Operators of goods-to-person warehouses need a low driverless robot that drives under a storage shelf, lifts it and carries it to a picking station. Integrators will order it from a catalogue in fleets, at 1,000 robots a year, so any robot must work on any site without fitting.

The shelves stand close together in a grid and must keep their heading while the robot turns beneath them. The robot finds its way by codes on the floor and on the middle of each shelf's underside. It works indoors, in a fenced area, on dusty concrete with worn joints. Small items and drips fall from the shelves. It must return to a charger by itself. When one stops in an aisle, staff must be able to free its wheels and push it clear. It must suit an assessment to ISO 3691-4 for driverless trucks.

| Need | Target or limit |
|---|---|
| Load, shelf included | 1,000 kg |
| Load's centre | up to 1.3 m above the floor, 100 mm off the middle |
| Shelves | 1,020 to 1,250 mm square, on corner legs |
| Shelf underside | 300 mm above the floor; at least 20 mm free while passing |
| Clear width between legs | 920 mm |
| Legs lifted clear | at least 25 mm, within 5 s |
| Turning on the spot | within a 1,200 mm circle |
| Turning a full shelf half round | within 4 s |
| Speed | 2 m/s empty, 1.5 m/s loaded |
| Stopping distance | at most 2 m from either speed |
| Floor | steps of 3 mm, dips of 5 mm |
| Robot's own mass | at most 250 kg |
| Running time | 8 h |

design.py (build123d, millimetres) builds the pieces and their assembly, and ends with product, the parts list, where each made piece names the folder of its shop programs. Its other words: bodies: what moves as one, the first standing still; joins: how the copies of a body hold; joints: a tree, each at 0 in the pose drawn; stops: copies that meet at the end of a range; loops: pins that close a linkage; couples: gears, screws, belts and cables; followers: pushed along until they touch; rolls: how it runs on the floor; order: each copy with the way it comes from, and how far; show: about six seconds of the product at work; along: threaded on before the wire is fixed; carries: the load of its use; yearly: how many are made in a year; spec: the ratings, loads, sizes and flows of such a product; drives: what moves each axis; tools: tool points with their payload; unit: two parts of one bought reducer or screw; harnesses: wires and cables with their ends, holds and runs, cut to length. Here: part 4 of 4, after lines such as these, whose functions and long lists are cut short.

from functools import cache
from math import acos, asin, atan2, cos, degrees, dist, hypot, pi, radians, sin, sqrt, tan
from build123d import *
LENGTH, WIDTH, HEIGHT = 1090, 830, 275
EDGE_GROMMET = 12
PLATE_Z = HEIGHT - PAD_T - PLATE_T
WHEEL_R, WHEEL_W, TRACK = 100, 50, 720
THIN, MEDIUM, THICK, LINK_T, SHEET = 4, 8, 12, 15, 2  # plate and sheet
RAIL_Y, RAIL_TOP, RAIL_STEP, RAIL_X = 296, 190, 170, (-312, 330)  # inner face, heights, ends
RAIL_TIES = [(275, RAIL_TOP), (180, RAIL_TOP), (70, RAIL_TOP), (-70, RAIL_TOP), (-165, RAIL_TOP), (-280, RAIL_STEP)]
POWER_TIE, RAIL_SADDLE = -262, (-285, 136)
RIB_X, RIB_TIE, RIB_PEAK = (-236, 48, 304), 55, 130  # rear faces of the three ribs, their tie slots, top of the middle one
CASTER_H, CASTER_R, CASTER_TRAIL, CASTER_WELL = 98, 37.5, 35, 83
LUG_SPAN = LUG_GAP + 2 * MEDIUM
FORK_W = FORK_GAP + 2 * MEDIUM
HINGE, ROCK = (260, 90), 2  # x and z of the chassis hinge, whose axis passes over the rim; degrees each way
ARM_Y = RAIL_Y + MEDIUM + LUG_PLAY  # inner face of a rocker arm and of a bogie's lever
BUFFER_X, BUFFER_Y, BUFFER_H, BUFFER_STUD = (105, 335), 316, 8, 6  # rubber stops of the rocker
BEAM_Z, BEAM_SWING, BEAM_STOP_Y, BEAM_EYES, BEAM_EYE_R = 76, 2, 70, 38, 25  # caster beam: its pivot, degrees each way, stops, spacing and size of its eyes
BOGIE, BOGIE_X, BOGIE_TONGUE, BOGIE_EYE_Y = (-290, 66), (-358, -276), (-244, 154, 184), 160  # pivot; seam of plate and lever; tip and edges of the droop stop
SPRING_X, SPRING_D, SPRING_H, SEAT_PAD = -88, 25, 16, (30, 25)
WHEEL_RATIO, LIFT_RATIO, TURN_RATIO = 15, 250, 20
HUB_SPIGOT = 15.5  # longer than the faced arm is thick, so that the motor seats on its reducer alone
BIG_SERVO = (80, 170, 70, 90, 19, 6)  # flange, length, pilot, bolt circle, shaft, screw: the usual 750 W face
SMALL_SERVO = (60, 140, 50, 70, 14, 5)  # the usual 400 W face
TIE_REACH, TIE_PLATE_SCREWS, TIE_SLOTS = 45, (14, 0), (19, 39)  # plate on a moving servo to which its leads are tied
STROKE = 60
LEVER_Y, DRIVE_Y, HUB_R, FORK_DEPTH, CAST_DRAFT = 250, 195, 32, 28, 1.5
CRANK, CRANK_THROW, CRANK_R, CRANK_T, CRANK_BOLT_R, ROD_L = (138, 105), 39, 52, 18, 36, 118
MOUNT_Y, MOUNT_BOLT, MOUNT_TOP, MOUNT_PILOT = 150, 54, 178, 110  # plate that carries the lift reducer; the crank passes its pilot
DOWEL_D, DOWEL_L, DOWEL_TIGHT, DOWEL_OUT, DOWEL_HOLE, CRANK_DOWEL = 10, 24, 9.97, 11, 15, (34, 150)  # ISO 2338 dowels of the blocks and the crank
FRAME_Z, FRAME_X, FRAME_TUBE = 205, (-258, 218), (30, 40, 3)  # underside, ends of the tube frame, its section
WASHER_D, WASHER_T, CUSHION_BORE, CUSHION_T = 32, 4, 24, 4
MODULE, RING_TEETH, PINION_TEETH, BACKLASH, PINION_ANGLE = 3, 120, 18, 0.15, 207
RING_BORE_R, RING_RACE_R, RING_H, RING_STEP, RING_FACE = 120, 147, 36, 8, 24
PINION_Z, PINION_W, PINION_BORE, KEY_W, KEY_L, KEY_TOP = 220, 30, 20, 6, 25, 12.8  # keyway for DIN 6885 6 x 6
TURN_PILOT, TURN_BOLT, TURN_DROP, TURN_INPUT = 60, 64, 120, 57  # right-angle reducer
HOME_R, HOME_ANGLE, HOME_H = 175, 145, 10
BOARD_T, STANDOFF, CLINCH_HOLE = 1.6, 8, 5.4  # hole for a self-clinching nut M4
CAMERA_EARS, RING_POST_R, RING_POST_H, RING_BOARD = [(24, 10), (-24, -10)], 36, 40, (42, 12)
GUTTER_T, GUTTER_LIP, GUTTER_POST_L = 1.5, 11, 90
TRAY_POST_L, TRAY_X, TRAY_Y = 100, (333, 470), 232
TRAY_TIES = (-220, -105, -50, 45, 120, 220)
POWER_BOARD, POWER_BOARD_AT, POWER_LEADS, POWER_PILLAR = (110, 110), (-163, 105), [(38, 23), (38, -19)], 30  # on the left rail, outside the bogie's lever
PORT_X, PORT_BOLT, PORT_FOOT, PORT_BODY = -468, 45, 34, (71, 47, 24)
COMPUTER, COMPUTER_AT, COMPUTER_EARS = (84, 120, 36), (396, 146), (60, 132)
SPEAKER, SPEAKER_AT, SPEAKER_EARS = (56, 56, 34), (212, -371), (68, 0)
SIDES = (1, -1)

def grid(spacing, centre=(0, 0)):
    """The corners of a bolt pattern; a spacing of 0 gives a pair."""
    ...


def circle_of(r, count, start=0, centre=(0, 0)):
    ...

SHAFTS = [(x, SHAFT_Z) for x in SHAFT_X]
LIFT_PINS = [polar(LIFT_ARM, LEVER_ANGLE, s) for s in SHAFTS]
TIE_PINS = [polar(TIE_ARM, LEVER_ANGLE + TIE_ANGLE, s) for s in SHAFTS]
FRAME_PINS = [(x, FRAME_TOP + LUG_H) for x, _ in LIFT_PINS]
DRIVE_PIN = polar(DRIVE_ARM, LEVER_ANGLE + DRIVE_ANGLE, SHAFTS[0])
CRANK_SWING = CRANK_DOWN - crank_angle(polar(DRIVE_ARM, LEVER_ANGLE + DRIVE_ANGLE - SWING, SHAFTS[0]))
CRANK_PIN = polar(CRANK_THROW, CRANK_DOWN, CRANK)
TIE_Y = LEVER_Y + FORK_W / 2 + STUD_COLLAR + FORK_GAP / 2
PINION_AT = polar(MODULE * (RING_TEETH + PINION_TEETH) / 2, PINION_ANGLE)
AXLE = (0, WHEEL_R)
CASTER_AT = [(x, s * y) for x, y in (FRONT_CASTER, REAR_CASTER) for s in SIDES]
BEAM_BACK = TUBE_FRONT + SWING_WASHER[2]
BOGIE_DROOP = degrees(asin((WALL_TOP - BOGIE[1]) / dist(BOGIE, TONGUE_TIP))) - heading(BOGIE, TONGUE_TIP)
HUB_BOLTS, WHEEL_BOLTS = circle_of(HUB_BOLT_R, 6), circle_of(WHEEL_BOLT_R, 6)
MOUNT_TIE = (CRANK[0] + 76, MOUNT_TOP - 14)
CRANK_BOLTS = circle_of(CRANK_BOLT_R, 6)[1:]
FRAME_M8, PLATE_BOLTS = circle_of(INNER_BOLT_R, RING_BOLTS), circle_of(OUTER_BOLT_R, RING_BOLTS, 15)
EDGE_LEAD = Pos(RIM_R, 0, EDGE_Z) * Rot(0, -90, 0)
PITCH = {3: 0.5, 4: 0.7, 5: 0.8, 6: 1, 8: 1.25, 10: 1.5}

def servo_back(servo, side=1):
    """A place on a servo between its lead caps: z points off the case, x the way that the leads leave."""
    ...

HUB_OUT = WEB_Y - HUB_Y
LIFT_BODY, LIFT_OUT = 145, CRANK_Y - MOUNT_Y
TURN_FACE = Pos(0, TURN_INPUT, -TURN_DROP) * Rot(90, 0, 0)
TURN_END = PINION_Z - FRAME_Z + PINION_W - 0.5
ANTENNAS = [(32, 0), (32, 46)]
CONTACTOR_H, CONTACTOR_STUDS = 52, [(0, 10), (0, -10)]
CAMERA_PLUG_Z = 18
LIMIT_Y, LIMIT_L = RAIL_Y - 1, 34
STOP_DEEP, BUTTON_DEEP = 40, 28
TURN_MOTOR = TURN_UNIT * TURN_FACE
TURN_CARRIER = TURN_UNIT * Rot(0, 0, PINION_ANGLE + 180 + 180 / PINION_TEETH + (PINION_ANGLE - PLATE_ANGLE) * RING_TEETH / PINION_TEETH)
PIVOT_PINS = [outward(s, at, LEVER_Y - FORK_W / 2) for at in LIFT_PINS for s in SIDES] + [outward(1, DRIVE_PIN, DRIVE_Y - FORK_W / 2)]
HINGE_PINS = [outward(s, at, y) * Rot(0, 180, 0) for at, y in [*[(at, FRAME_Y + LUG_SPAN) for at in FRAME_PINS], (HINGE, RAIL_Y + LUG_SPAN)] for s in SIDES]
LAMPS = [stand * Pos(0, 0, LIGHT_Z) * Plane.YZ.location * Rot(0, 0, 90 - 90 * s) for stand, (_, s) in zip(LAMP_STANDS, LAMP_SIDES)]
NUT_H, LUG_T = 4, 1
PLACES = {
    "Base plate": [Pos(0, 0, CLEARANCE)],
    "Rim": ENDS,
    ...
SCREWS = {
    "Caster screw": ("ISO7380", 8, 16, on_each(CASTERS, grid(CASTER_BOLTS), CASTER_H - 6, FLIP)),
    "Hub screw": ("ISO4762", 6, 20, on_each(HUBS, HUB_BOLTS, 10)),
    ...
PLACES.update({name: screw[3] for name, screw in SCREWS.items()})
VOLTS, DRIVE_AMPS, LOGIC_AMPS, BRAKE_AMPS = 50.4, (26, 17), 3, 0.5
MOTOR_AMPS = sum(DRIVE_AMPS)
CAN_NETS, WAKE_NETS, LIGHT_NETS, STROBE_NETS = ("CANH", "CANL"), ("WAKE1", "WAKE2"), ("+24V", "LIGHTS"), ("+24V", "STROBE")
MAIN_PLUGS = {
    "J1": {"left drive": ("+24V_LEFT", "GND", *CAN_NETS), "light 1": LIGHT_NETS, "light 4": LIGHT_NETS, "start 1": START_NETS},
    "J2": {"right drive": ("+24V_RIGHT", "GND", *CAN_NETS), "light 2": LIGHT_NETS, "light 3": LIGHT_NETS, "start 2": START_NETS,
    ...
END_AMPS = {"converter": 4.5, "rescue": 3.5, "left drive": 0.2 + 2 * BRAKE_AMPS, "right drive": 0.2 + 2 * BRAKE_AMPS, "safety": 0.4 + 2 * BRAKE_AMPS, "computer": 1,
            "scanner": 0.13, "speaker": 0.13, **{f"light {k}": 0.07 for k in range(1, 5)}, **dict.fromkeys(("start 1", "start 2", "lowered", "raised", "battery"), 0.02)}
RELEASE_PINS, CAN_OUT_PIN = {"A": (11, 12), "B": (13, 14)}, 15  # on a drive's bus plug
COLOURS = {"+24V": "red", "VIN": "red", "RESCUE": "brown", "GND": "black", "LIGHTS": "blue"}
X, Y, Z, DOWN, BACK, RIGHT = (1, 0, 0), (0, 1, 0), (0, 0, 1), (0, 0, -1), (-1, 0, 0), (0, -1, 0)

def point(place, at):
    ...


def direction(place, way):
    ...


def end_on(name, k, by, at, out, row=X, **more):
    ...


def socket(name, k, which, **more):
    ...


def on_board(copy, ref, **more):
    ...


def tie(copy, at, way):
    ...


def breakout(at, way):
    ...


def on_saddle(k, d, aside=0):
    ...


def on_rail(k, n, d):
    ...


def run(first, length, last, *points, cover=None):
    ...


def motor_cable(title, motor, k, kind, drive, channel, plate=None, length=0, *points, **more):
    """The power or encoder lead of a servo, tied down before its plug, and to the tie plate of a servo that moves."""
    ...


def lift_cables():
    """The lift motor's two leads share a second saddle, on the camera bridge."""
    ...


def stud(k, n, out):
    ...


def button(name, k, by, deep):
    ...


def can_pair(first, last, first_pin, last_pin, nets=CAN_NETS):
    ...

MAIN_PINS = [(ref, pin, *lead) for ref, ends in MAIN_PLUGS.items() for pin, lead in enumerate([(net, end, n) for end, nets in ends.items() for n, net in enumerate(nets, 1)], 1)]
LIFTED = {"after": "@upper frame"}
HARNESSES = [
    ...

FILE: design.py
    {"name": "Contactor leads", "after": "Battery-1",
     "ends": {"board": on_board("Power board-1", "J2"), "first": stud(1, 0, X), "second": stud(2, 0, X)},
     "runs": [run("board", 112, "first", (-205, 362, 100), (-232, 376, 102)), run("board", 52, "second")],
     "wires": [["+BAT", "board.1", "first.1", "AWG10 silicone red", MOTOR_AMPS], ["+SW", "board.2", "second.1", "AWG10 silicone orange", MOTOR_AMPS]]},
    {"name": "Contactor link", "after": "Battery-1", "ends": {"first": stud(1, 1, X), "second": stud(2, 1, BACK)},
     "runs": [run("first", 26, "second")], "wires": [["+LINK", "first.1", "second.1", "AWG10 silicone red", MOTOR_AMPS]]},
    {"name": "Drive supply", "after": "Battery-1",
     "ends": {"J3": on_board("Power board-1", "J3", keyed="either fits: the outputs are alike"), "J4": on_board("Power board-1", "J4", keyed="either fits: the outputs are alike"),
              "left": socket("Servo drive", 1, "supply"), "right": socket("Servo drive", 2, "supply")},
     "holds": {"rail": tie("Rail-1", (POWER_TIE, RAIL_Y + MEDIUM + 6, RAIL_STEP - 8), X), "shelf": on_saddle(1, 4.6, aside=-7),  # beside the turn motor's screened encoder cable
               **{f"rib {k}": tie("Rear rib-1", (RIB_X[0] + THIN / 2, s * RIB_TIE, CASTER_H + 4.2), Y) for k, s in enumerate(SIDES, 1)}},
     "runs": [run("J3", 165, "rail", (-180, 380, 146), (-225, 335, 156)), run("J4", 205, "rail", (-165, 392, 152), (-225, 345, 162)), run("rail", 235, "left", (-310, 312, 162), (-332, 285, 172), (-328, 225, 198)),
              run("rail", 260, "shelf", (-305, 312, 162), (-320, 290, 166), (-320, 215, 172), (-295, 155, 155)), run("shelf", 128, "rib 1", (-222, 132, 128), (-224, 95, 106)), run("rib 1", 111, "rib 2"),
              run("rib 2", 245, "right", (-234, -100, 115), (-240, -122, 155), (-295, -165, 190))],
     "wires": [wire for n, hand in ((1, "left"), (2, "right")) for wire in (
         ["GND", f"J{n + 2}.1", f"{hand}.1", "AWG12 silicone black", DRIVE_AMPS[n - 1]], [f"+DRIVE{n}", f"J{n + 2}.2", f"{hand}.2", "AWG12 silicone red", DRIVE_AMPS[n - 1]])]},
    {"name": "Charge lead", "after": "Battery-1",
     "ends": {"port": end_on("Charge port", 1, "lead", (0, PORT_BODY[1] / 2, 9), Y), "power": socket("Battery", 1, "charge", keyed="blue housing"), "pilot": socket("Battery", 1, "pilot")},
     "holds": {"fork": breakout((-474, -130, 178), RIGHT)},
     "runs": [run("port", 152, "fork", (-480, -30, 190)), run("fork", 110, "power", (-455, -182, 176)), run("fork", 100, "pilot", (-455, -160, 152))],
     "wires": [["+CHARGE", "port.1", "power.1", "AWG10 silicone red", 40], ["GND", "port.2", "power.2", "AWG10 silicone black", 40]],
     "cables": [can_pair("port", "pilot", 3, 1, ("PILOT_H", "PILOT_L"))]},
    motor_cable("Left wheel", "Wheel stator", 1, "power", 1, "A", 1, 220, (-130, 222, 160)),
    motor_cable("Left wheel", "Wheel stator", 1, "encoder", 1, "A", 1, 228, (-130, 178, 154)),
    motor_cable("Right wheel", "Wheel stator", 2, "power", 2, "B", 2, 220, (-130, -212, 146)),
    motor_cable("Right wheel", "Wheel stator", 2, "encoder", 2, "B", 2, 236, (-150, -200, 162)),
    lift_cables(),
    motor_cable("Turn", "Turn stator", 1, "power", 1, "B", 3, 365, (-150, 178, 138), (-68, 105, 140), (-105, 40, 130), **LIFTED),
    motor_cable("Turn", "Turn stator", 1, "encoder", 1, "B", 3, 295, (-160, 162, 130), (-84, 124, 138), (-110, 84, 128), **LIFTED),
    {"name": "Home switch", **LIFTED,
     "ends": {"switch": end_on("Home switch", 1, "lead", (36, 0, HOME_H / 2), X, Y), "drive": socket("Servo drive", 1, "home")}, "holds": {"saddle": on_saddle(11, 3)},
     "runs": [run("switch", 120, "saddle", (-184, 145, 219), (-188, 166, 206), (-208, 166, 195)), run("saddle", 175, "drive", (-280, 176, 194), (-315, 182, 200), (-346, 156, 194))],
     "cables": [{"kind": "3x0.14 robot cable", "d": 3, "from": "switch", "to": "drive", "cores": [["+24V", "1", "1", "brown", 0.02], ["GND", "2", "2", "blue", 0.02], ["HOME", "3", "3", "black", 0.01]]}]},
    {"name": "Cameras", "after": "Battery-1",
     "ends": {**{f"camera {k}": end_on("Camera", k, "USB-C", (0, 18, CAMERA_PLUG_Z), Y) for k in (1, 2)}, **{f"ring {k}": on_board(f"Ring board-{k}", "J1") for k in (1, 2)},
              **{name: socket("Computer", 1, name, keyed="the cameras are known by their serial numbers") for name in ("up", "down")}, "strobe": socket("Computer", 1, "strobe")},
     "holds": {"fork": breakout((45, 112, 158), X), "mount": tie("Lift mount-1", (MOUNT_TIE[0], MOUNT_Y + THICK / 2, MOUNT_TOP + 4.5), X), "fan": breakout((335, 158, 209), X)},
     "runs": [run("camera 1", 95, "fork"), run("ring 1", 90, "fork"), run("camera 2", 140, "fork", (0, 85, 116), (8, 110, 148)), run("ring 2", 160, "fork", (0, 90, 96), (5, 120, 140)),
              run("fork", 190, "mount", (85, 116, 165), (125, 135, 182), cover="braid"), run("mount", 128, "fan", cover="braid"), run("fan", 80, "up"), run("fan", 75, "down"), run("fan", 88, "strobe")],
     "wires": [[net, f"strobe.{2 * k + n - 2}", f"ring {k}.{n}", f"AWG26 {COLOURS.get(net, 'white')}", 0.1] for k in (1, 2) for n, net in enumerate(STROBE_NETS, 1)],
     "cables": [{"kind": "USB cable", "d": 4, "from": name, "to": f"camera {k}", "amps": 0.5} for k, name in ((1, "up"), (2, "down"))]},
    {"name": "Scanner data", "after": "Battery-1", "ends": {"scanner": end_on("Scanner", 1, "lead", (-20, 18, 46), BACK, Y), "computer": socket("Computer", 1, "net")},
     "runs": [run("scanner", 145, "computer", (412, 32, 192), (418, 72, 214))], "cables": [{"kind": "Cat6 cable", "d": 4, "from": "scanner", "to": "computer"}]},
    {"name": "Main", "after": "Battery-1",
     "ends": {**{ref: on_board("Main board-1", ref) for ref in MAIN_PLUGS}, **{f"light {k}": on_board(f"Light board-{k}", "J1") for k in range(1, 5)},
              "logic": on_board("Power board-1", "J5"), "converter": socket("Converter", 1, "io"), "computer": socket("Computer", 1, "supply"), "safety": socket("Safety controller", 1, "io"),
              "motion": socket("Safety controller", 1, "motion"), "release": socket("Safety controller", 1, "release"),
              "rescue": end_on("Charge port", 1, "lead", (20, -PORT_BODY[1] / 2, 9), RIGHT),
              "left drive": socket("Servo drive", 1, "bus"), "right drive": socket("Servo drive", 2, "bus"), "battery": socket("Battery", 1, "bus", keyed="the short tail reaches only the battery"),
              "scanner": end_on("Scanner", 1, "lead", (0, -31, 46), RIGHT), "speaker": end_on("Speaker", 1, "lead", (0, 0, SPEAKER[2]), Z),
              **{name: end_on("Limit switch", k, "lead", (0, 0, LIMIT_L), Z) for k, name in ((1, "lowered"), (2, "raised"))},
              **{name: end for k in (1, 2) for name, end in (
                  (f"coil {k}", end_on("Contactor", k, "lead", (0, 20, 25), Y)),
                  (f"edge {k}", end_on("Contact edge", k, "lead", point(EDGE_LEAD, (0, 0, EDGE_GROMMET)), direction(EDGE_LEAD, Z), Z, fitted_in_place=True)),  # threaded through the rim, then pinned into its plug
                  (f"stop {k}", button("Stop", k, "JST XH 4", STOP_DEEP)), (f"start {k}", button("Start", k, "JST XH 5", BUTTON_DEEP)),
                  (f"release {k}", button("Release", k, "JST XH 3", BUTTON_DEEP)), (f"reset {k}", button("Reset", k, "JST XH 2", BUTTON_DEEP)))}},
     "holds": {**{f"tray {n}": tie("Tray-1", (TRAY_X[0] + SHEET / 2, y, RAIL_TOP + 6.4), Y) for n, y in enumerate(TRAY_TIES, 1)},
               **{f"{hand} {n}": on_rail(k, n, d) for k, hand, d in ((1, "left", 9.4), (2, "right", 12)) for n in range(1, len(RAIL_TIES) + 1)},
               "floor 1": on_saddle(9, 2.6), "floor 2": on_saddle(10, 5.4), "front left": breakout((334, 250, 196), Y), "front right": breakout((334, -250, 196), Y),
               "rear": breakout((-325, -285, 180), X), "bus": breakout((-364, -222, 196), Y)},
     "runs": [*[run(f"{chain} {n}", round(dist(*ties[n - 1:n + 1]) + 0.6), f"{chain} {n + 1}", cover="tape")
                for chain, ties in (("tray", [(y,) for y in TRAY_TIES]), ("left", RAIL_TIES), ("right", RAIL_TIES)) for n in range(1, 6)],
              run("tray 6", 30.2, "front left", cover="tape"), run("front left", 84, "left 1", cover="tape"), run("tray 1", 30.2, "front right", cover="tape"), run("front right", 84, "right 1", cover="tape"),
              run("J1", 90, "tray 2", (350, -140, 190)), run("J2", 90, "tray 1", (350, -190, 192)), run("J3", 95, "tray 3", (350, -88, 190)), run("J4", 75, "tray 2"),
              run("release", 122, "tray 4", (390, 12, 205)),
              run("safety", 108, "tray 3", (355, -5, 208)), run("motion", 118, "tray 4", (370, 5, 210)), run("scanner", 175, "tray 3", (420, -70, 190), (355, -80, 200)), run("computer", 90, "tray 4", (355, 85, 198)),
              run("edge 1", 35, "floor 1"), run("floor 1", 335, "tray 4", (480, 6, 52), (494, 30, 85), (488, 54, 134), (440, 62, 152), (360, 68, 188)),
              *[run("front left", length, f"{name} 1") for name, length in (("light", 135), ("stop", 105), ("start", 95), ("release", 115), ("reset", 110))], run("front right", 160, "light 2"),
              run("left 1", 195, "converter", (235, 325, 185), (214, 365, 120)), run("left 6", 185, "logic", (-258, 335, 172), (-236, 372, 150), (-198, 388, 132)),
              run("left 6", 210, "coil 1", (-270, 340, 172), (-280, 396, 100), cover="tape"), run("left 6", 215, "coil 2", (-262, 345, 170), (-240, 398, 100), cover="tape"),
              run("left 6", 120, "light 4", (-310, 325, 172)), run("left 6", 205, "left drive", (-335, 290, 186), (-364, 250, 196), (-368, 208, 198), cover="tape"),
              run("right 1", 206, "speaker", (235, -325, 195), (214, -365, 120)), run("right 1", 95, "lowered", (255, -335, 192), (250, -350, 178)), run("right 1", 130, "raised", (262, -330, 200), (295, -355, 178)),
              run("right 6", 100, "light 3", (-305, -330, 165)), run("right 6", 49, "rear", cover="tape"),
              *[run("rear", length, f"{name} 2") for name, length in (("stop", 70), ("start", 85), ("release", 95), ("reset", 110))], run("rear", 88, "bus", (-360, -262, 190)), run("bus", 59, "right drive"), run("bus", 100, "battery"),
              run("rear", 350, "floor 2", (-400, -240, 150), (-478, -160, 115), (-496, -110, 55), cover="tape"), run("edge 2", 87, "floor 2", (-506, -15, 46)), run("rescue", 110, "floor 2", (-486, -28, 60))],
     "cables": [*[can_pair(ref, end, pin, n) for ref, pin, net, end, n in MAIN_PINS if net == "CANH"], can_pair("right drive", "battery", CAN_OUT_PIN, 3)],
     "wires": [*[[net, f"{ref}.{pin}", f"{end}.{n}", f"{'AWG18' if ref == 'J4' else 'AWG24'} {COLOURS.get(net.split('_')[0], 'white')}", END_AMPS[end] if n < 3 else 0.02]
                 for ref, pin, net, end, n in MAIN_PINS if net not in CAN_NETS],
               ["+LOGIC", "logic.1", "converter.3", "AWG20 orange", LOGIC_AMPS], ["GND", "logic.2", "converter.4", "AWG20 black", LOGIC_AMPS],
               *[[net, f"safety.{pin}", to, "AWG24 violet", 0.15] for pin, (net, to) in enumerate([
                   ("OSSD1", "scanner.4"), ("OSSD2", "scanner.5"), ("TEST_A", "stop 1.1"), ("STOP_A", "stop 2.2"), ("TEST_B", "stop 1.3"), ("STOP_B", "stop 2.4"),
                   *[(f"{name.upper()}{k}_{n}", f"{name} {k}.{n}") for name in ("edge", "reset", "coil") for k in (1, 2) for n in (1, 2)]], 5)],
               *[[net, f"motion.{pin}", to, "AWG24 violet", 0.05] for pin, (net, to) in enumerate([
                   *[(f"{name}_{hand.upper()}", f"{hand} drive.{n}") for hand in ("left", "right") for n, name in enumerate(("STO1", "STO2", "HALT", "SPEED_A", "SPEED_B"), 5)],
                   *[(f"FIELD{n}", f"scanner.{n + 5}") for n in range(1, 5)], ("MIRROR_OUT", "coil 1.3"), ("MIRROR_IN", "coil 2.4")], 1)],
               ["MIRROR_LINK", "coil 1.4", "coil 2.3", "AWG24 violet"],
               *[[f"ASK{k}_{n}", f"release.{2 * k + n - 2}", f"release {k}.{n}", "AWG24 violet", 0.01] for k in (1, 2) for n in (1, 2)],
               *[[f"RELEASE_{hand.upper()}{n}", f"release.{first + n}", f"{hand} drive.{pin}", "AWG24 brown", BRAKE_AMPS]
                 for first, hand, channel in ((4, "left", "A"), (6, "right", "B")) for n, pin in enumerate(RELEASE_PINS[channel], 1)],
               ["LOOP_A", "stop 1.2", "stop 2.1", "AWG24 violet"], ["LOOP_B", "stop 1.4", "stop 2.3", "AWG24 violet"]]},
]

# ---------------------------------------------------------------- the product
def each(name, first=1, last=None):
    """The names of a piece's copies: all, or first to last."""
    return [f"{name}-{k}" for k in range(first, (last or len(PLACES[name])) + 1)]


def share(name, k, count):
    """The k-th lot of count copies of a piece."""
    return each(name, (k - 1) * count + 1, k * count)


def made(material, finish, *names):
    return {name: {"folder": name.lower().replace(" ", "_"), "material": material, "finish": finish} for name in names}


def bought(name, material, finish, grams, threads=()):
    return {"bought": name, "material": material, "finish": finish, "grams": grams, **({"threads": list(threads)} if threads else {})}


def threads(points, d, start, end, male=False, pitch=None, place=Pos()):
    return [{"male": male, "d": d, "pitch": pitch or PITCH[d], "from": list((place * Pos(x, y, start)).position), "to": list((place * Pos(x, y, end)).position)} for x, y in points]


def motor_threads(servo, face):
    return threads(circle_of(servo[3] / 2, 4, 45), servo[5], 0, 13, place=face)


def back_threads(servo):
    return threads(grid(TIE_PLATE_SCREWS), 4, 0, -8, place=servo_back(servo))


def hinge(name, on, at, axis, limits=None, moves=None):
    return {"name": name, "type": "hinge", "on": on, "moves": moves or name, "at": list(at), "axis": list(axis), **({"range": limits} if limits else {})}


def in_space(at, y):
    return [at[0], y, at[1]]


def put(copies, way=None, travel=0):
    copies = [copies] if isinstance(copies, str) else copies
    return {"put": copies, "from": list(way), "travel": travel} if way else {"put": copies}


def along(copies, *moves):
    return {"put": [copies] if isinstance(copies, str) else copies, "path": [list(m) for m in moves]}


def group(name, *steps):
    return {"group": name, "steps": list(steps)}


def axis_of(place, sense=1):
    return list(Plane(place).z_dir * sense)


def drive_in(name, first=1, last=None):
    """Screws that stand parallel go in along their axis."""
    return put(each(name, first, last), axis_of(PLACES[name][first - 1]), SCREWS[name][2] + 2)


def pinned(*numbers):
    return [copy for k in numbers for copy in (f"Pivot pin-{k}", f"Circlip-{k}")]


def pin_up(k):
    return [put(copy, axis_of(PIVOT_PINS[k - 1], sense), travel) for copy, sense, travel in zip(pinned(k), (-1, 1), (FORK_W + 7, 6))]


def hinge_up(*numbers):
    return [step for k in numbers for step in (put(f"Hinge pin-{k}", axis_of(HINGE_PINS[k - 1], -1), LUG_SPAN + 2), drive_in("Keeper screw", k, k))]


def studs(*numbers):
    return [copy for k in numbers for copy in (f"Stud-{k}", f"Circlip-{len(PIVOT_PINS) + k}")]


def caster(k):
    return [f"Caster plate-{k}", f"Caster fork-{k}", f"Caster wheels-{k}"]


HANDS = ((1, 1, "left"), (2, -1, "right"))
CORNERS = ("front left", "front right", "rear left", "rear right")
LAMP_BRACKETS = ("Left light bracket-1", "Right light bracket-1", "Left light bracket-2", "Right light bracket-2")
RIBS = ["Rear rib-1", "Middle rib-1", "Cross rib-1"]
ARMS = ["Left rocker arm-1", "Right rocker arm-1"]
DECKS = ["Left caster deck-1", "Right caster deck-1"]
FRAME_TUBES = each("Side tube") + each("Cross tube")
PANELS = ("Front panel-1", "Rear panel-1")
SILVER, S355 = "#b4bcc2 paint", "structural steel S355"
SERVO_750 = "servo motor 48 V 750 W, 19 A, 2.39 N m, 3000 rpm, 80 flange, with encoder and 3.2 N m spring brake"
SERVO_400 = "servo motor 48 V 400 W, 10.5 A, 1.27 N m, 3000 rpm, 60 flange, with encoder and spring brake"
WHEEL_GEAR = f"planetary wheel-hub reducer {WHEEL_RATIO}:1, 110 N m, 7 kN wheel load, sealed"
LIFT_GEAR = f"planetary reducer {LIFT_RATIO}:1, flange output, 550 N m, 14 kN radial, 430 N m tilting"
TURN_GEAR = f"right-angle planetary reducer {TURN_RATIO}:1, 80 N m, keyed shaft 20"
SLEWING = f"four-point ball slewing bearing 240 x 366 x 44, outer gear module {MODULE} x {RING_TEETH}, lip seals"
CASTER = "twin-wheel swivel castor 75 x 2 x 25 polyurethane, offset 35, plate 100 x 80, 400 kg, sealed bearings"
STOP = "emergency stop button 22 mm, low 40 mm head, twist release, 2 NC, 24 V 3 A"
COMPOSITE = "mild steel strip with sintered bronze and PTFE lining"
ORIGIN = [(0, 0)]

PIECES = {
    **made(S355, SILVER, "Base plate", "Rim", "Rail", "Cross rib", "Middle rib", "Rear rib", "Bay wall", "Bearing pad", "Buffer pad", "Hinge pad", "Hinge cheek", "Lift mount", "Lug", "Cover tab", "Panel rest"),
    **made(S355, SILVER, "Left caster deck", "Right caster deck", "Sill", "Sill strap", "Upper frame", "Side tube", "Cross tube", "Ring seat", "Ring collar"),
    **made(S355, "#3c4046 paint", "Left rocker arm", "Right rocker arm", "Rocker tube", "Caster beam", "Swing eye", "Seat pad", "Bogie plate", "Bogie lever", "Bogie eye"),
    **made(S355, "zinc steel", "Upper link", "Tie rod", "Crank rod", "Bearing block", "End washer", "Camera bridge", "Port bracket", "Drive shelf"),
    **made("mild steel S235", "zinc steel", "Stop bracket"),
    **made("ductile iron", "blackened steel", "Lift lever", "Drive lever"),
    **made("alloy steel 42CrMo4", "blackened steel", "Cross shaft", "Crank", "Pivot pin", "Hinge pin", "Stud", "Swing pin", "Bogie axle"),
    **made("alloy steel 42CrMo4", "chrome", "Guide post"),
    **made("case-hardening steel 16MnCr5", "blackened steel", "Pinion"),
    **made("aluminium 6061-T6", "aluminium", "Guide sleeve", "Wheel hub"),
    **made("aluminium 6061-T6", "#565c64 paint", "Plate"),
    **made("TPU", "#c9b42c plastic", "Tread"),
    **made("rubber NBR", "#464b52 plastic", "Outer pad", "Inner pad"),
    **made("steel DC01", "zinc steel", "Tray", "Left light bracket", "Right light bracket", "Wheel housing", "Tie plate", "Block shim"),
    **made("aluminium 5052-H32", "aluminium", "Front gutter", "Rear gutter", "Board hood", "Unit hood"),
    **made("acrylic", "clear", "Camera window"),
    **made("PVC", "black plastic", "Floor shroud"),
    **made("PVC", "grey plastic", "Shaft sleeve"),
    **made("ABS V0", SILVER, "Shell"),
    **made("ABS V0", "#16181d plastic", "Front panel", "Rear panel", "Camera well"),
    **made("PC", "#b4c8ff plastic", "Left diffuser", "Right diffuser"),
    **made("FR4", "green plastic", "Main board", "Power board"),
    **made("FR4", "white plastic", "Light board"),
    **made("FR4", "black plastic", "Ring board"),
    **{name: {"bought": f"{standard} M{d}x{length}"} for name, (standard, d, length, _) in SCREWS.items()},
    "Standoff": {"bought": f"STANDOFF M3x{STANDOFF}"},
    "Clinch nut": {"bought": "CLINCH M4"},
    "Dowel": {"bought": f"ISO2338 {DOWEL_D}x{DOWEL_L}"},
    "Wheel stator": bought(SERVO_750, "aluminium", "black paint", 2500, back_threads(BIG_SERVO)),
    "Wheel rotor": bought(SERVO_750, "steel", "steel", 900),
    "Lift stator": bought(SERVO_750, "aluminium", "black paint", 2500, back_threads(BIG_SERVO)),
    "Lift rotor": bought(SERVO_750, "steel", "steel", 900),
    "Turn stator": bought(SERVO_400, "aluminium", "black paint", 1350, back_threads(SMALL_SERVO)),
    "Turn rotor": bought(SERVO_400, "steel", "steel", 450),
    "Wheel reducer": bought(WHEEL_GEAR, "steel", "steel", 1700, motor_threads(BIG_SERVO, Pos(0, 0, -HUB_SPIGOT))),
    "Wheel carrier": bought(WHEEL_GEAR, "steel", "steel", 1200, threads(WHEEL_BOLTS, 8, HUB_OUT, HUB_OUT - 16)),
    "Wheel sun": bought(WHEEL_GEAR, "steel", "steel", 130),
    "Lift reducer": bought(LIFT_GEAR, "steel", "#2f4f7f paint", 6000, motor_threads(BIG_SERVO, Pos(0, 0, -LIFT_BODY))),
    "Lift carrier": bought(LIFT_GEAR, "steel", "steel", 2600, threads(CRANK_BOLTS, 8, LIFT_OUT, LIFT_OUT - 15)),
    "Lift sun": bought(LIFT_GEAR, "steel", "steel", 130),
    "Turn reducer": bought(TURN_GEAR, "aluminium", "#2f4f7f paint", 2400, motor_threads(SMALL_SERVO, TURN_FACE) + threads(grid((TURN_BOLT, TURN_BOLT)), 6, 0, -14)),
    "Turn carrier": bought(TURN_GEAR, "steel", "steel", 900, threads(ORIGIN, 8, TURN_END, TURN_END - 18)),
    "Turn sun": bought(TURN_GEAR, "steel", "steel", 100),
    "Inner ring": bought(SLEWING, "steel", "steel", 5700),
    "Gear ring": bought(SLEWING, "steel", "steel", 8400, threads(PLATE_BOLTS, 8, RING_H, RING_H - 18)),
    "Caster plate": bought(CASTER, "steel", "zinc steel", 450),
    "Caster fork": bought(CASTER, "steel", "zinc steel", 480),
    "Caster wheels": bought(CASTER, "polyurethane on aluminium", "#8c2a24 plastic", 450),
    "Terminal nut": {"bought": "ISO7040 M5"},
    "Terminal cap": bought("push-on insulating cap for an M5 terminal nut", "silicone", "red rubber", 0.6),
    "Tie saddle": bought("screw-fixed nylon saddle for a cable tie, 22 x 12 x 8", "PA6", "white plastic", 1),
    "Buffer": bought(f"rubber stop buffer 20 x {BUFFER_H}, stud M6 x {BUFFER_STUD}", "rubber", "black rubber", 12, threads(ORIGIN, 6, 0, -BUFFER_STUD, True)),
    "Spring": bought(f"polyurethane buffer spring {SPRING_D} x {SPRING_H}, 90 Shore A, 700 N/mm, 3.3 kN, stud M6 x {BUFFER_STUD}", "polyurethane rubber", "red rubber", 16, threads(ORIGIN, 6, 0, -BUFFER_STUD, True)),
    "Lens baffle": bought("self-adhesive black foam ring 20 x 28, 8 high as fitted", "foam", "black rubber", 0.4),
    "Cushion ring": bought(f"flat rubber ring {CUSHION_BORE} x {WASHER_D} x {CUSHION_T}, 90 Shore A", "rubber NBR", "black rubber", 1.6),
    "Pivot bush": bought("wrapped composite bush 20 x 23 x 15", COMPOSITE, "tin-plated steel", 11.4),
    "Guide bush": bought("wrapped composite bush 25 x 28 x 15", COMPOSITE, "tin-plated steel", 14),
    "Swing bush": bought("wrapped composite bush 30 x 34 x 15", COMPOSITE, "tin-plated steel", 23),
    "Swing washer": bought("acetal thrust washer 30.5 x 42 x 2.5", "acetal (POM)", "white plastic", 2.3),
    "Swing circlip": {**bought("shaft circlip DIN 471 30 x 1.5, groove 28.6 x 1.6", "spring steel", "blackened spring steel", 3.3), "flexible": True},
    "Shaft bush": bought("spherical plain bearing GE 30 UK, 30 x 47 x 22, PTFE-lined", "steel", "steel", 150),
    "Thrust washer": bought("acetal thrust washer 20.5 x 36 x 2.5", "acetal (POM)", "white plastic", 2.4),
    "Circlip": {**bought("shaft circlip DIN 471 20 x 1.2, groove 19 x 1.3", "spring steel", "blackened spring steel", 1.3), "flexible": True},
    "Key": bought(f"parallel key DIN6885 A {KEY_W} x {KEY_W} x {KEY_L}, steel C45", "steel C45", "bright steel", 6.7),
    **{name: bought(f"male-female hexagon standoff M{d} x {high} + 6, {across} across flats, brass", "brass", "brass", grams, threads(ORIGIN, d, 0, -6, True) + threads(ORIGIN, d, high, high - 6))
       for name, d, across, high, grams in (("Ring pillar", 3, 5.5, RING_POST_H, 8.9), ("Board pillar", 3, 5.5, STANDOFF, 1.8), ("Power pillar", 3, 5.5, POWER_PILLAR, 6.7), ("Gutter post", 4, 7, GUTTER_POST_L, 32))},
    "Tray post": bought(f"hexagon standoff M6 x {TRAY_POST_L}, female-female, 10 across flats, steel", "steel", "zinc steel", 62, threads(ORIGIN, 6, 0, 14) + threads(ORIGIN, 6, TRAY_POST_L, TRAY_POST_L - 14)),
    "Battery": bought("lithium-ion battery 50.4 V 39 Ah with BMS protection, thermistors, 50 A slow fuse, output and charge switches, wake input and CAN", "steel", "#2a5ca8 paint", 16000),
    "Servo drive": bought("two-channel servo drive 48 V, 2 x 20 A (60 A peak), 24 to 70 V, soft start, braking resistor, a brake output with its own two-pole release input on each channel, safe torque off, encoder output, CANopen", "aluminium", "#d9822b paint", 550),
    "Computer": bought("navigation computer 24 V 15 W with Wi-Fi, CAN and two strobe outputs", "aluminium", "#30343a paint", 520,
                       threads(ANTENNAS, 6.35, COMPUTER[2], COMPUTER[2] + 6, True, 0.706)),
    "Antenna": bought("Wi-Fi stub antenna, SMA", "ABS", "black plastic", 8, threads(ORIGIN, 6.35, 0, 7, pitch=0.706)),
    "Safety controller": bought("safety controller 24 V 3 W, PL d, with speed monitoring, delayed outputs, two two-pole 1 A outputs and contactor feedback", "PC", "#30343a plastic", 180),
    "Scanner": bought("laser obstacle scanner 24 V 3 W, 3 m, four switched fields, two OSSD outputs and Ethernet", "PC", "black plastic", 250),
    "Camera": bought("code-reading USB camera 5 V 2 W with lens", "aluminium", "black paint", 70),
    "Contactor": bought("sealed DC contactor 100 V 100 A, coil 24 V 3 W with suppressor, mirror contact, studs M5", "PA6", "black plastic", 190, threads(CONTACTOR_STUDS, 5, CONTACTOR_H, CONTACTOR_H + 10, True)),
    "Converter": bought("DC-DC converter 48 V to 24 V 150 W, input 36 to 72 V, current-limited", "aluminium", "aluminium", 340),
    "Speaker": bought("voice speaker module 24 V 3 W", "ABS", "black plastic", 90),
    "Charge port": bought("docking charge socket 60 V 40 A, plated copper in nylon, with four signal pins and leads", "PA6", "black plastic", 160),
    "Limit switch": bought("inductive proximity switch M12 x 1, 24 V PNP, 4 mm, with lock nut and lead", "brass", "chrome", 28, threads(ORIGIN, 12, 0, MEDIUM + 1, True, 1)),
    "Home switch": bought("flat inductive proximity switch 24 V PNP, 3 mm, with lead", "PBT", "yellow plastic", 12),
    "Contact edge": bought("safety contact edge 14 x 10 x 890, 8k2, self-adhesive, with lead", "rubber EPDM", "black rubber", 130),
    "Stop button": bought(STOP, "PA6", "black plastic", 30, threads(ORIGIN, 22, -14, -0.5, True, 1.5)),
    "Stop head": bought(STOP, "PA6", "#d23a32 plastic", 10),
    "Stop nut": bought("panel nut M22 x 1.5", "PA6", "grey plastic", 2, threads(ORIGIN, 22, 0, NUT_H, pitch=1.5)),
    "Start button": bought("panel push button 19 mm, momentary, two poles, 5 A, lit 24 V", "stainless steel", "#cfe6ff plastic", 22, threads(ORIGIN, 19, -14, -0.5, True, 1)),
    "Start nut": bought("panel nut M19 x 1", "brass", "chrome", 4, threads(ORIGIN, 19, 0, NUT_H, pitch=1)),
    **{f"{name} button": bought("panel push button 16 mm, momentary, 3 A", "stainless steel", "#50555c plastic", 15, threads(ORIGIN, 16, -14, -0.5, True, 1)) for name in ("Release", "Reset")},
    **{f"{name} nut": bought("panel nut M16 x 1", "brass", "chrome", 3, threads(ORIGIN, 16, 0, NUT_H, pitch=1)) for name in ("Release", "Reset")},
}

BODIES = {
    "chassis": ["Base plate-1"],
    "beam": ["Caster beam-1", *each("Swing eye"), *each("Swing bush"), *each("Caster plate", 1, 2), *each("Caster screw", 1, 8)],
    **{f"{hand} bogie": [f"Bogie plate-{k}", f"Bogie lever-{k}", f"Bogie eye-{k}", f"Seat pad-{4 + k}", *share("Pivot bush", 8 + k, 2), f"Caster plate-{2 + k}", *share("Caster screw", 2 + k, 4)] for k, _, hand in HANDS},
    "rocker": [*ARMS, "Rocker tube-1", *each("Pivot bush", 15, 16), *each("Seat pad", 1, 4), *each("Spring"), "Swing pin-1", *each("Swing washer"), "Swing circlip-1",
               *each("Wheel reducer"), *each("Hub screw"), *each("Wheel stator"), *each("Motor screw", 1, 8), *each("Tie plate", 1, 2), *each("Tie plate screw", 1, 4)],
    **{f"{hand} wheel": [f"Wheel hub-{k}", f"Tread-{k}", f"Wheel carrier-{k}", *share("Wheel screw", k, 6)] for k, _, hand in HANDS},
    **{f"{hand} rotor": [f"Wheel rotor-{k}", f"Wheel sun-{k}"] for k, _, hand in HANDS},
    **{f"{corner} swivel": [f"Caster fork-{k}"] for k, corner in enumerate(CORNERS, 1)},
    **{f"{corner} caster": [f"Caster wheels-{k}"] for k, corner in enumerate(CORNERS, 1)},
    "crank": ["Crank-1", "Circlip-10", "Lift carrier-1", "Dowel-5", *each("Crank screw")],
    "lift rotor": ["Lift rotor-1", "Lift sun-1"],
    "rod": ["Crank rod-1", *each("Pivot bush", 13, 14)],
    "front shaft": ["Cross shaft-1", *each("Lift lever", 1, 2), "Drive lever-1", *each("Set screw", 1, 2), "Set screw-5", *pinned(1, 2, 5), *studs(1, 2)],
    "rear shaft": ["Cross shaft-2", "Shaft sleeve-1", *each("Lift lever", 3, 4), *each("Set screw", 3, 4), *pinned(3, 4), *studs(3, 4)],
    **{f"{hand} tie": [f"Tie rod-{k}", *share("Pivot bush", 4 + k, 2)] for k, _, hand in HANDS},
    **{f"{corner} link": [f"Upper link-{k}", *share("Pivot bush", k, 2)] for k, corner in enumerate(CORNERS, 1)},
    "upper frame": ["Upper frame-1", *FRAME_TUBES, "Ring seat-1", "Ring collar-1", *each("Lug"), *each("Hinge pin", 1, 4), *each("Keeper screw", 1, 4),
                    *each("Guide sleeve"), *each("Guide bush"), *each("Sleeve screw"), "Inner ring-1", *each("Ring screw"), "Tie plate-3", *each("Tie plate screw", 5),
                    "Turn reducer-1", "Turn stator-1", *each("Turn screw"), *each("Turn motor screw"), "Home switch-1", *each("Home screw"), "Tie saddle-11", "Saddle screw-11"],
    "plate": ["Plate-1", "Gear ring-1", *each("Plate screw"), *each("Outer pad"), *each("Inner pad")],
    "pinion": ["Pinion-1", "Turn carrier-1", "Key-1", "End washer-3", "End screw-3"],
    "turn rotor": ["Turn rotor-1", "Turn sun-1"],
}

JOINS = [
    *[[copy, "Base plate-1", "weld"] for copy in (*each("Rim"), *each("Rail"), *RIBS, *each("Bay wall"), *each("Bearing pad"), *each("Buffer pad"), "Lift mount-1")],  # MIG fillets
    *[[f"Hinge pad-{k}", f"{name}-{k}", "weld"] for k in (1, 2) for name in ("Rail", "Hinge cheek")],
    *[[rib, rail, "weld"] for rib in RIBS for rail in each("Rail")],
    *[[deck, other, "weld"] for k, deck in enumerate(DECKS, 1) for other in (f"Rail-{k}", f"Bay wall-{k}", "Rear rib-1")],
    *[[f"Bay wall-{k}", "Rear rib-1", "weld"] for k in (1, 2)],
    *[[f"Bearing pad-{k}", f"Rail-{2 - k % 2}", "weld"] for k in range(1, 5)],
    *[[f"Buffer pad-{k}", f"Rail-{1 + k % 2}", "weld"] for k in range(1, 5)],
    *[["Lift mount-1", rib, "weld"] for rib in RIBS[1:]],
    *[[f"{name}-{k}", f"Rim-{1 if at.position.X > 0 else 2}", "weld"] for name in ("Cover tab", "Panel rest") for k, at in enumerate(PLACES[name], 1)],
    *[[f"Sill-{k}", f"Sill strap-{k}", "weld"] for k in (1, 2)],
    *[[copy, "Rocker tube-1", "weld"] for copy in (*ARMS, *each("Seat pad", 3, 4))],
    *[[pad, on, "weld"] for pad, on in zip(each("Seat pad", 1, 2) + each("Seat pad", 5), ARMS + each("Bogie lever"))],
    *[[eye, "Caster beam-1", "weld"] for eye in each("Swing eye")],
    *[[f"Bogie {name}-{k}", f"Bogie plate-{k}", "weld"] for k in (1, 2) for name in ("lever", "eye")],
    *[[copy, "Upper frame-1", "weld"] for copy in (*each("Lug"), *FRAME_TUBES, "Ring seat-1")],
    *[[cross, side, "weld"] for cross in each("Cross tube") for side in each("Side tube")],
    *[[lug, side, "weld"] for lug, side in zip(each("Lug")[::2], 2 * each("Side tube"))],
    ["Ring collar-1", "Ring seat-1", "weld"],
    *[[bush, eye, "press"] for k, eye in enumerate([*each("Upper link"), *each("Tie rod"), "Crank rod-1"], 1) for bush in share("Pivot bush", k, 2)],
    *[[bush, eye, "press"] for bush, eye in zip(each("Pivot bush", 15), ARMS + [f"Bogie {name}-{k}" for k in (1, 2) for name in ("lever", "eye")])],
    *[[bush, eye, "press"] for bush, eye in zip(each("Swing bush"), each("Swing eye"))],
    ["Swing pin-1", "Rocker tube-1", "press"],
    ["Swing circlip-1", "Swing pin-1", "snap"],
    *[[f"Shaft bush-{k}", f"Bearing block-{k}", "press"] for k in range(1, 5)],
    *[[f"Guide bush-{k}", f"Guide sleeve-{k}", "press"] for k in (1, 2)],
    *[[stud, seat, "press"] for stud, seat in zip(each("Stud"), each("Lift lever"))],
    *[[pin, cheek, "press"] for pin, cheek in zip(each("Pivot pin"), [*each("Lift lever"), "Drive lever-1"])],
    *[[dowel, seat, "press"] for dowel, seat in zip(each("Dowel"), [*each("Bearing block"), "Lift carrier-1"])],
    *[[ring, post, "press"] for ring, post in zip(each("Cushion ring"), 2 * each("Guide post"))],
    *[[clip, pin, "snap"] for clip, pin in zip(each("Circlip"), [*each("Pivot pin"), *each("Stud"), "Crank-1", *each("Bogie axle")])],
    *[[cap, nut, "press"] for cap, nut in zip(each("Terminal cap"), each("Terminal nut"))],
    *[[standoff, bracket, "press"] for k, bracket in enumerate(LAMP_BRACKETS, 1) for standoff in share("Standoff", k, 3)],
    *[[copy, "Tray-1", "press"] for copy in each("Standoff", 13) + each("Clinch nut")],
    *[[f"Tread-{k}", f"Wheel hub-{k}", "overmould"] for k in (1, 2)],
    *[[copy, "Plate-1", "glue"] for copy in each("Outer pad") + each("Inner pad")],  # self-adhesive, peeled off when worn
    *[[f"{hand} diffuser-{k}", panel, "glue"] for hand in ("Left", "Right") for k, panel in enumerate(PANELS, 1)],
    *[[f"Contact edge-{k}", f"Rim-{k}", "glue"] for k in (1, 2)],
    ["Floor shroud-1", "Base plate-1", "glue"],
    *[[baffle, board, "glue"] for baffle, board in zip(each("Lens baffle"), each("Ring board"))],
]

LINK_AT = [(shaft, low, high, s * LEVER_Y) for shaft, low, high in zip(("front shaft", "rear shaft"), LIFT_PINS, FRAME_PINS) for s in SIDES]
JOINTS = [
    {**hinge("chassis hinge", "chassis", in_space(HINGE, 0), Y, [-ROCK, ROCK], "rocker"), "holds_by": "load"},  # the floor under the wheels sets it
    {**hinge("beam", "rocker", (BEAM_BACK, 0, BEAM_Z), X, [-BEAM_SWING, BEAM_SWING]), "holds_by": "load"},
    *[{**hinge(f"{hand} bogie", "chassis", in_space(BOGIE, s * RAIL_Y), Y, [-BOGIE_DROOP, BOGIE_DROOP]), "holds_by": "load"} for _, s, hand in HANDS],
    *[hinge(f"{hand} wheel", "rocker", in_space(AXLE, s * TRACK / 2), Y) for _, s, hand in HANDS],
    *[hinge(f"{hand} rotor", "rocker", in_space(AXLE, s * ARM_Y), Y) for _, s, hand in HANDS],
    *[hinge(f"{corner} swivel", on, (x, y, CASTER_H - 12), Z) for corner, on, (x, y) in zip(CORNERS, ("beam", "beam", "left bogie", "right bogie"), CASTER_AT)],
    *[hinge(f"{corner} caster", f"{corner} swivel", (x - CASTER_TRAIL, y, CASTER_R), Y) for corner, (x, y) in zip(CORNERS, CASTER_AT)],
    hinge("crank", "chassis", in_space(CRANK, MOUNT_Y), Y, [0, CRANK_SWING]),
    hinge("lift rotor", "chassis", in_space(CRANK, MOUNT_Y - LIFT_BODY), Y),
    hinge("rod", "crank", in_space(CRANK_PIN, DRIVE_Y), Y),
    hinge("front shaft", "chassis", in_space(SHAFTS[0], 0), Y),
    hinge("rear shaft", "chassis", in_space(SHAFTS[1], 0), Y),
    *[hinge(f"{hand} tie", "front shaft", in_space(TIE_PINS[0], s * TIE_Y), Y) for _, s, hand in HANDS],
    *[hinge(f"{corner} link", shaft, in_space(low, y), Y) for corner, (shaft, low, _, y) in zip(CORNERS, LINK_AT)],
    {"name": "lift", "type": "slide", "on": "chassis", "moves": "upper frame", "at": [0, 0, FRAME_Z], "axis": list(Z), "range": [0, STROKE]},
    hinge("plate", "upper frame", (0, 0, PLATE_Z), Z),
    hinge("pinion", "upper frame", (*PINION_AT, PINION_Z), Z),
    hinge("turn rotor", "upper frame", TURN_MOTOR.position, Y),
]

DRIVE_LEVER_STEPS = [put("Drive lever-1", Y, 120), drive_in("Set screw", 5),
                     group("rod", put("Crank rod-1"), put(each("Pivot bush", 13, 14), (0, -1, 0), 20)), put("@rod", (-1, 0, 0), 60), *pin_up(5)]


def cross_shaft(k):
    return group(f"shaft {k}", put(f"Cross shaft-{k}"), *(DRIVE_LEVER_STEPS if k == 1 else [put("Shaft sleeve-1", Y, 530)]),
                 *[step for n, s in ((2 * k - 1, 1), (2 * k, -1)) for step in (
                     put(f"Lift lever-{n}", (0, s, 0), 70), drive_in("Set screw", n, n), put(f"Stud-{n}", (0, s, 0), 40),
                     group(f"link {n}", put(f"Upper link-{n}"), put(share("Pivot bush", n, 2), (0, -1, 0), 20)), put(f"@link {n}", (-1, 0, 0), 60), *pin_up(n),
                     group(f"block {n}", put(f"Bearing block-{n}"), put(f"Shaft bush-{n}", (0, -s, 0), 25), put(f"Dowel-{n}", DOWN, 20)), put(f"@block {n}", (0, s, 0), 30))])


ORDER = [
    # The chassis is welded in a jig, which holds the lift mount by its pilot and the bogies' holes on bars. Then the hinge is reamed from the sides,
    # the dowel holes from below and the posts' seats from above, and it is coated.
    put("Base plate-1"),
    *[put(copies, Z, 200) for copies in (RIBS, "Lift mount-1", each("Bay wall"), each("Bearing pad"), each("Buffer pad"), each("Rail"), each("Hinge pad"), each("Hinge cheek"), DECKS, "Rim-1", "Rim-2", each("Cover tab") + each("Panel rest"))],
    put(each("Buffer"), Z, 20), put("Floor shroud-1", Z, 20),
    # The front section with its caster beam and reducers is pinned on, then the bogies; the motors follow from inside, the wheels and sills from outside.
    group("rocker", put("Rocker tube-1"), *[put(arm, (0, s, 0), 30) for arm, s in zip(ARMS, SIDES)], put(each("Seat pad", 1, 2), Z, 20), put(each("Seat pad", 3, 4), X, 20),
          put("Swing pin-1", BACK, 110), put("Swing washer-1", X, 70),
          group("beam", put("Caster beam-1"), put(each("Swing eye"), DOWN, 20), put("Swing bush-1", BACK, 20), put("Swing bush-2", X, 20),
                *[put(caster(k), DOWN, 30) for k in (1, 2)], drive_in("Caster screw", 1, 8)),
          put("@beam", X, 70), put("Swing washer-2", X, 12), put("Swing circlip-1", X, 6), put(each("Spring"), Z, 10),
          *[step for k, s, _ in HANDS for step in (
              put(f"Pivot bush-{14 + k}", (0, s, 0), 20), put([f"Wheel reducer-{k}", f"Wheel carrier-{k}", f"Wheel sun-{k}"], (0, s, 0), 30), drive_in("Hub screw", 6 * k - 5, 6 * k))]),
    along("@rocker", (20, 0, 0), (0, 0, 220)), put(each("Thrust washer", 1, 2), Z, 150), *hinge_up(5, 6),
    *[step for k, s, _ in HANDS for step in (
        group(f"bogie {k}", put(f"Bogie plate-{k}"), put(f"Bogie lever-{k}", (0, s, 0), 20), put([f"Bogie eye-{k}", f"Seat pad-{4 + k}"], DOWN, 20), put(share("Pivot bush", 8 + k, 2), (0, s, 0), 20)),
        along(f"@bogie {k}", (-42, 0, 0), (0, 0, 200)), along(f"Thrust washer-{2 * k + 1}", (45, 0, 0), (0, 0, 150)), along(f"Bogie axle-{k}", (0, -215 * s, 0), (0, 0, 150)),
        along(f"Axle screw-{k}", (0, -40 * s, 0), (0, 0, 150)), put(f"Thrust washer-{2 * k + 2}", (0, s, 0), 12), put(f"Circlip-{10 + k}", (0, s, 0), 6), put(caster(2 + k), DOWN, 110))],
    drive_in("Caster screw", 9),
    *[step for k, s, _ in HANDS for step in (along([f"Wheel stator-{k}", f"Wheel rotor-{k}"], (0, -45 * s, 0), (0, 0, 200)), along(share("Motor screw", k, 4), (0, -190 * s, 0), (0, 0, 200)))],
    put(each("Tie plate", 1, 2), Z, 60), drive_in("Tie plate screw", 1, 4),
    *[step for k, s, _ in HANDS for step in (
        group(f"wheel {k}", put(f"Wheel hub-{k}"), {"put": [f"Tread-{k}"], "in_place": "poured"}),  # injected round the hub in its mould
        put(f"@wheel {k}", (0, s, 0), 100), drive_in("Wheel screw", 6 * k - 5, 6 * k),
        group(f"sill {k}", put(f"Sill strap-{k}"), put(f"Sill-{k}", (0, s, 0), 20)), along(f"@sill {k}", (0, 0, 20), (0, 40 * s, 0)), drive_in("Foot screw", 4 * k + 3, 4 * k + 6))],
    put(each("Wheel housing"), Z, 200), drive_in("Bracket screw", 9, 16),
    # Cross shafts with their levers and links; the lift drive slides through its mount into the rod's eye.
    group("linkage", cross_shaft(1), put("@shaft 1"), cross_shaft(2), put("@shaft 2", Z, 200),
          *[step for k, s, _ in HANDS for step in (group(f"tie {k}", put(f"Tie rod-{k}"), put(share("Pivot bush", 4 + k, 2), (0, -1, 0), 20)), put(f"@tie {k}", (0, s, 0), 30),
                                                   put([f"Circlip-{len(PIVOT_PINS) + n}" for n in (k, k + 2)], (0, s, 0), 6))]),
    put(each("Block shim"), Z, 200), put("@linkage", Z, 200), drive_in("Block screw"),
    group("lift drive", put(["Lift reducer-1", "Lift carrier-1", "Lift sun-1"]), put(["Lift stator-1", "Lift rotor-1"], (0, -1, 0), 40), drive_in("Motor screw", 9),
          put("Dowel-5", Y, 15), put("Crank-1", Y, 20), drive_in("Crank screw")),
    along("@lift drive", (0, -64, 0), (0, 0, 200)), along(each("Mount screw"), (0, -335, 0), (0, 0, 200)), along("Circlip-10", (0, 8, 0), (0, 0, 200)),
    put(each("Limit switch"), (0, -1, 0), 30),
    put(each("Guide post"), Z, 100), drive_in("End screw", 4), put(each("Cushion ring", 1, 2), Z, 150),
    # Cameras and their lights.
    group("cameras", put("Camera bridge-1"), put("Tie saddle-12", Z, 20), drive_in("Saddle screw", 12, 12),
          *[step for k, way in ((1, Z), (2, DOWN)) for step in (put(f"Camera-{k}", way, 110), drive_in("Camera screw", 2 * k - 1, 2 * k), put(share("Ring pillar", k, 3), way, 110), put(f"Ring board-{k}", way, 70),
                                                                put([f"Lens baffle-{k}", *share("Board pillar", k, 3)], way, 70), put(f"Camera window-{k}", way, 70))],
          drive_in("Board screw", 23)),
    put("@cameras", Z, 220), drive_in("Foot screw", 1, 4), put("Camera well-1", Z, 60), drive_in("Well screw"),
    # Power, drives and controls.
    put("Tie saddle-13", Y, 10), drive_in("Saddle screw", 13),
    along(each("Power pillar"), (0, 30, 0), (0, 0, 200)), put("Power board-1", Y, 10), along(each("Board screw", 19, 22), (0, 30, 0), (0, 0, 200)),
    put(each("Drive shelf"), Z, 100), drive_in("Foot screw", 19),
    put(["Converter-1", "Speaker-1", *each("Contactor"), *each("Servo drive")], Z, 200), drive_in("Unit screw"), put("Board hood-1", Z, 80), drive_in("Bracket screw", 17, 18),
    put(each("Unit hood"), Z, 200), drive_in("Bracket screw", 27),
    put(each("Tie saddle", 1, 10), Z, 100), drive_in("Saddle screw", 1, 10),
    put(each("Tray post"), Z, 150), drive_in("Tray screw", 1, 5),
    group("controls", put("Tray-1"), put(each("Standoff", 13) + each("Clinch nut"), DOWN, 12), put(["Main board-1", "Computer-1", "Safety controller-1", "Scanner-1"], Z, 80),
          drive_in("Board screw", 13, 18), drive_in("Control screw", 1, 8), put(each("Antenna"), Z, 12)),
    put("@controls", Z, 120), drive_in("Tray screw", 6),
    put("Port bracket-1", Z, 150), drive_in("Foot screw", 5, 6), put("Charge port-1", (-1, 0, 0), 60), drive_in("Control screw", 9),
    *[step for k, (bracket, at) in enumerate(zip(LAMP_BRACKETS, LAMPS), 1) for step in (
        group(f"light {k}", put(bracket), put(share("Standoff", k, 3), axis_of(at, -1), 12), put(f"Light board-{k}", axis_of(at), 20), drive_in("Board screw", 3 * k - 2, 3 * k)),
        put([f"@light {k}", *[f"Stop bracket-{(k + 1) // 2}"] * (k % 2)], Z, 200), drive_in("Bracket screw", 2 * k - 1, 2 * k))],  # a stop bracket goes down with its light
    drive_in("Foot screw", 15, 18), put(each("Gutter post"), Z, 10),
    *[put(f"Contact edge-{k}", (s, 0, 0), 30) for k, s, _ in HANDS],
    put("Battery-1", Z, 220), drive_in("Battery screw"), put(each("Terminal nut"), Z, 15), put(each("Terminal cap"), Z, 15),
    # The upper frame is welded, machined and coated. With its ring and turn drive it goes over the posts and links, and is pinned from outside.
    group("upper frame", put("Upper frame-1"), put("Ring seat-1", Z, 20), put("Ring collar-1", DOWN, 20), *[put(copies, Z, 50) for copies in (each("Cross tube"), each("Side tube"), each("Lug")[::2], each("Lug")[1::2])],
          *[step for k in (1, 2) for step in (group(f"sleeve {k}", put(f"Guide sleeve-{k}"), put(f"Guide bush-{k}", Z, 50)), put(f"@sleeve {k}", DOWN, 20))],
          drive_in("Sleeve screw"), put(["Turn reducer-1", "Turn carrier-1", "Turn sun-1"], DOWN, 60), drive_in("Turn screw"),
          group("turn motor", put(["Turn stator-1", "Turn rotor-1"]), put("Tie plate-3", Z, 20), drive_in("Tie plate screw", 5)), put("@turn motor", Y, 40), drive_in("Turn motor screw"),
          put("Home switch-1", Z, 50), drive_in("Home screw"), put("Tie saddle-11", DOWN, 20), drive_in("Saddle screw", 11, 11),
          put("Key-1", list(Plane(TURN_CARRIER).x_dir), 10), put(["Inner ring-1", "Gear ring-1"], Z, 60), drive_in("Ring screw"),
          put("Pinion-1", Z, 50), put("End washer-3", Z, 20), drive_in("End screw", 3, 3)),
    put("@upper frame", Z, 240), *hinge_up(1, 2, 3, 4),  # the right sleeve's screws are tightened now, with the sleeve on its post
    put(each("Cushion ring", 3), Z, 20), put(each("End washer", 1, 2), Z, 20), drive_in("End screw", 1, 2),
    put(["Front gutter-1", "Rear gutter-1"], Z, 60), drive_in("Bracket screw", 19, 26),
    put("Plate-1", Z, 30), drive_in("Plate screw"), put(each("Outer pad") + each("Inner pad"), Z, 20),
    # Four screws take the shell off the controls, drives and fuses. For work on the mechanism the inner pads are peeled off and renewed.
    *[step for (k, s, _), panel, stop in zip(HANDS, PANELS, PLACES["Stop button"]) for step in (
        group(f"end {k}", put(panel), put([f"Left diffuser-{k}", f"Right diffuser-{k}"], (s, 0, 0), 60),
              *[put(f"{name} {part}-{k}", axis_of(PLACES[f"{name} button"][k - 1], sense), 45) for name in ("Start", "Release", "Reset") for part, sense in (("button", 1), ("nut", -1))]),
        put(f"@end {k}", (s, 0, 0), 330), drive_in("Cover screw", 2 * k - 1, 2 * k - 1), drive_in("Cover screw", 2 * k, 2 * k),
        put([f"Stop button-{k}", f"Stop head-{k}"], axis_of(stop), 45), put(f"Stop nut-{k}", axis_of(stop, -1), 45))],
    put("Shell-1", Z, 240), drive_in("Cover screw", 5, 6), drive_in("Cover screw", 7, 8),
]

product = {
    "name": "Shelf-lifting warehouse robot, 1000 kg",
    "yearly": 1000,
    "pieces": PIECES,
    "bodies": BODIES,
    "joins": JOINS,
    "joints": JOINTS,
    "stops": [{"joint": "lift", "at": 0, "between": ["Guide sleeve-1", "Cushion ring-1"]},
              {"joint": "lift", "at": STROKE, "between": ["Guide sleeve-1", "Cushion ring-3"]},
              {"joint": "chassis hinge", "at": -ROCK, "between": [ARMS[0], "Buffer-2"]},
              {"joint": "chassis hinge", "at": ROCK, "between": [ARMS[0], "Buffer-4"]},
              *[{"joint": "beam", "at": s * BEAM_SWING, "between": ["Caster beam-1", f"Seat pad-{2 + k}"]} for k, s, _ in HANDS]],
    "followers": [{"joint": f"{hand} bogie", "between": [f"Seat pad-{4 + k}", f"Spring-{k}"], "toward": 1} for k, _, hand in HANDS],  # the load on the caster presses it on
    "loops": [{"between": ["rod", "front shaft"], "at": in_space(DRIVE_PIN, DRIVE_Y), "axis": list(Y)},
              *[{"between": [f"{hand} tie", "rear shaft"], "at": in_space(TIE_PINS[1], s * TIE_Y), "axis": list(Y)} for _, s, hand in HANDS],
              *[{"between": [f"{corner} link", "upper frame"], "at": in_space(high, y), "axis": list(Y)} for corner, (_, _, high, y) in zip(CORNERS, LINK_AT)]],
    "couples": [*[{"follows": f"{hand} rotor", "drive": f"{hand} wheel", "ratio": WHEEL_RATIO, "between": [f"Wheel sun-{k}", f"Wheel carrier-{k}"], "unit": True} for k, _, hand in HANDS],
                {"follows": "lift rotor", "drive": "crank", "ratio": LIFT_RATIO, "between": ["Lift sun-1", "Lift carrier-1"], "unit": True},
                {"follows": "pinion", "drive": "plate", "ratio": -RING_TEETH / PINION_TEETH, "between": ["Pinion-1", "Gear ring-1"]},
                {"follows": "turn rotor", "drive": "pinion", "ratio": TURN_RATIO, "between": ["Turn sun-1", "Turn carrier-1"], "unit": True}],
    # Motor torque x ratio x efficiency; the drives limit the peaks to what the reducers bear.
    "drives": [*[{"joint": f"{hand} wheel", "by": [f"Wheel stator-{k}", f"Wheel rotor-{k}"], "rated": 34, "peak": 100, "speed": 1150, "brake": True} for k, _, hand in HANDS],
               {"joint": "crank", "by": ["Lift stator-1", "Lift rotor-1"], "rated": 520, "peak": 550, "speed": 45, "brake": True},
               {"joint": "plate", "by": ["Turn stator-1", "Turn rotor-1"], "rated": 147, "peak": 400, "speed": 130, "brake": True}],
    "tools": [{"on": "Plate-1", "at": [0, 0, HEIGHT], "payload_kg": 1000}],
    "rolls": {"along": list(X), "wheels": [*[[f"{hand} wheel", f"Tread-{k}"] for k, _, hand in HANDS], *[[f"{corner} caster", f"Caster wheels-{k}"] for k, corner in enumerate(CORNERS, 1)]]},
    "carries": [{"on": each("Outer pad") + each("Inner pad"), "newtons": 9810}],
    "spec": {"size": [LENGTH, WIDTH, HEIGHT], "grams": 195000, "volts": VOLTS, "run_hours": 8},
    "harnesses": HARNESSES,
    "order": ORDER,
    "show": [{"light": True, "seconds": 0.3}, {"move": {"roll": 400}, "seconds": 1.2}, {"move": {"crank": CRANK_SWING}, "seconds": 1.5}, {"move": {"plate": 90}, "seconds": 1.5},
             {"move": {"roll": 0}, "seconds": 1.2}, {"move": {"crank": 0}, "seconds": 1.5}],
}
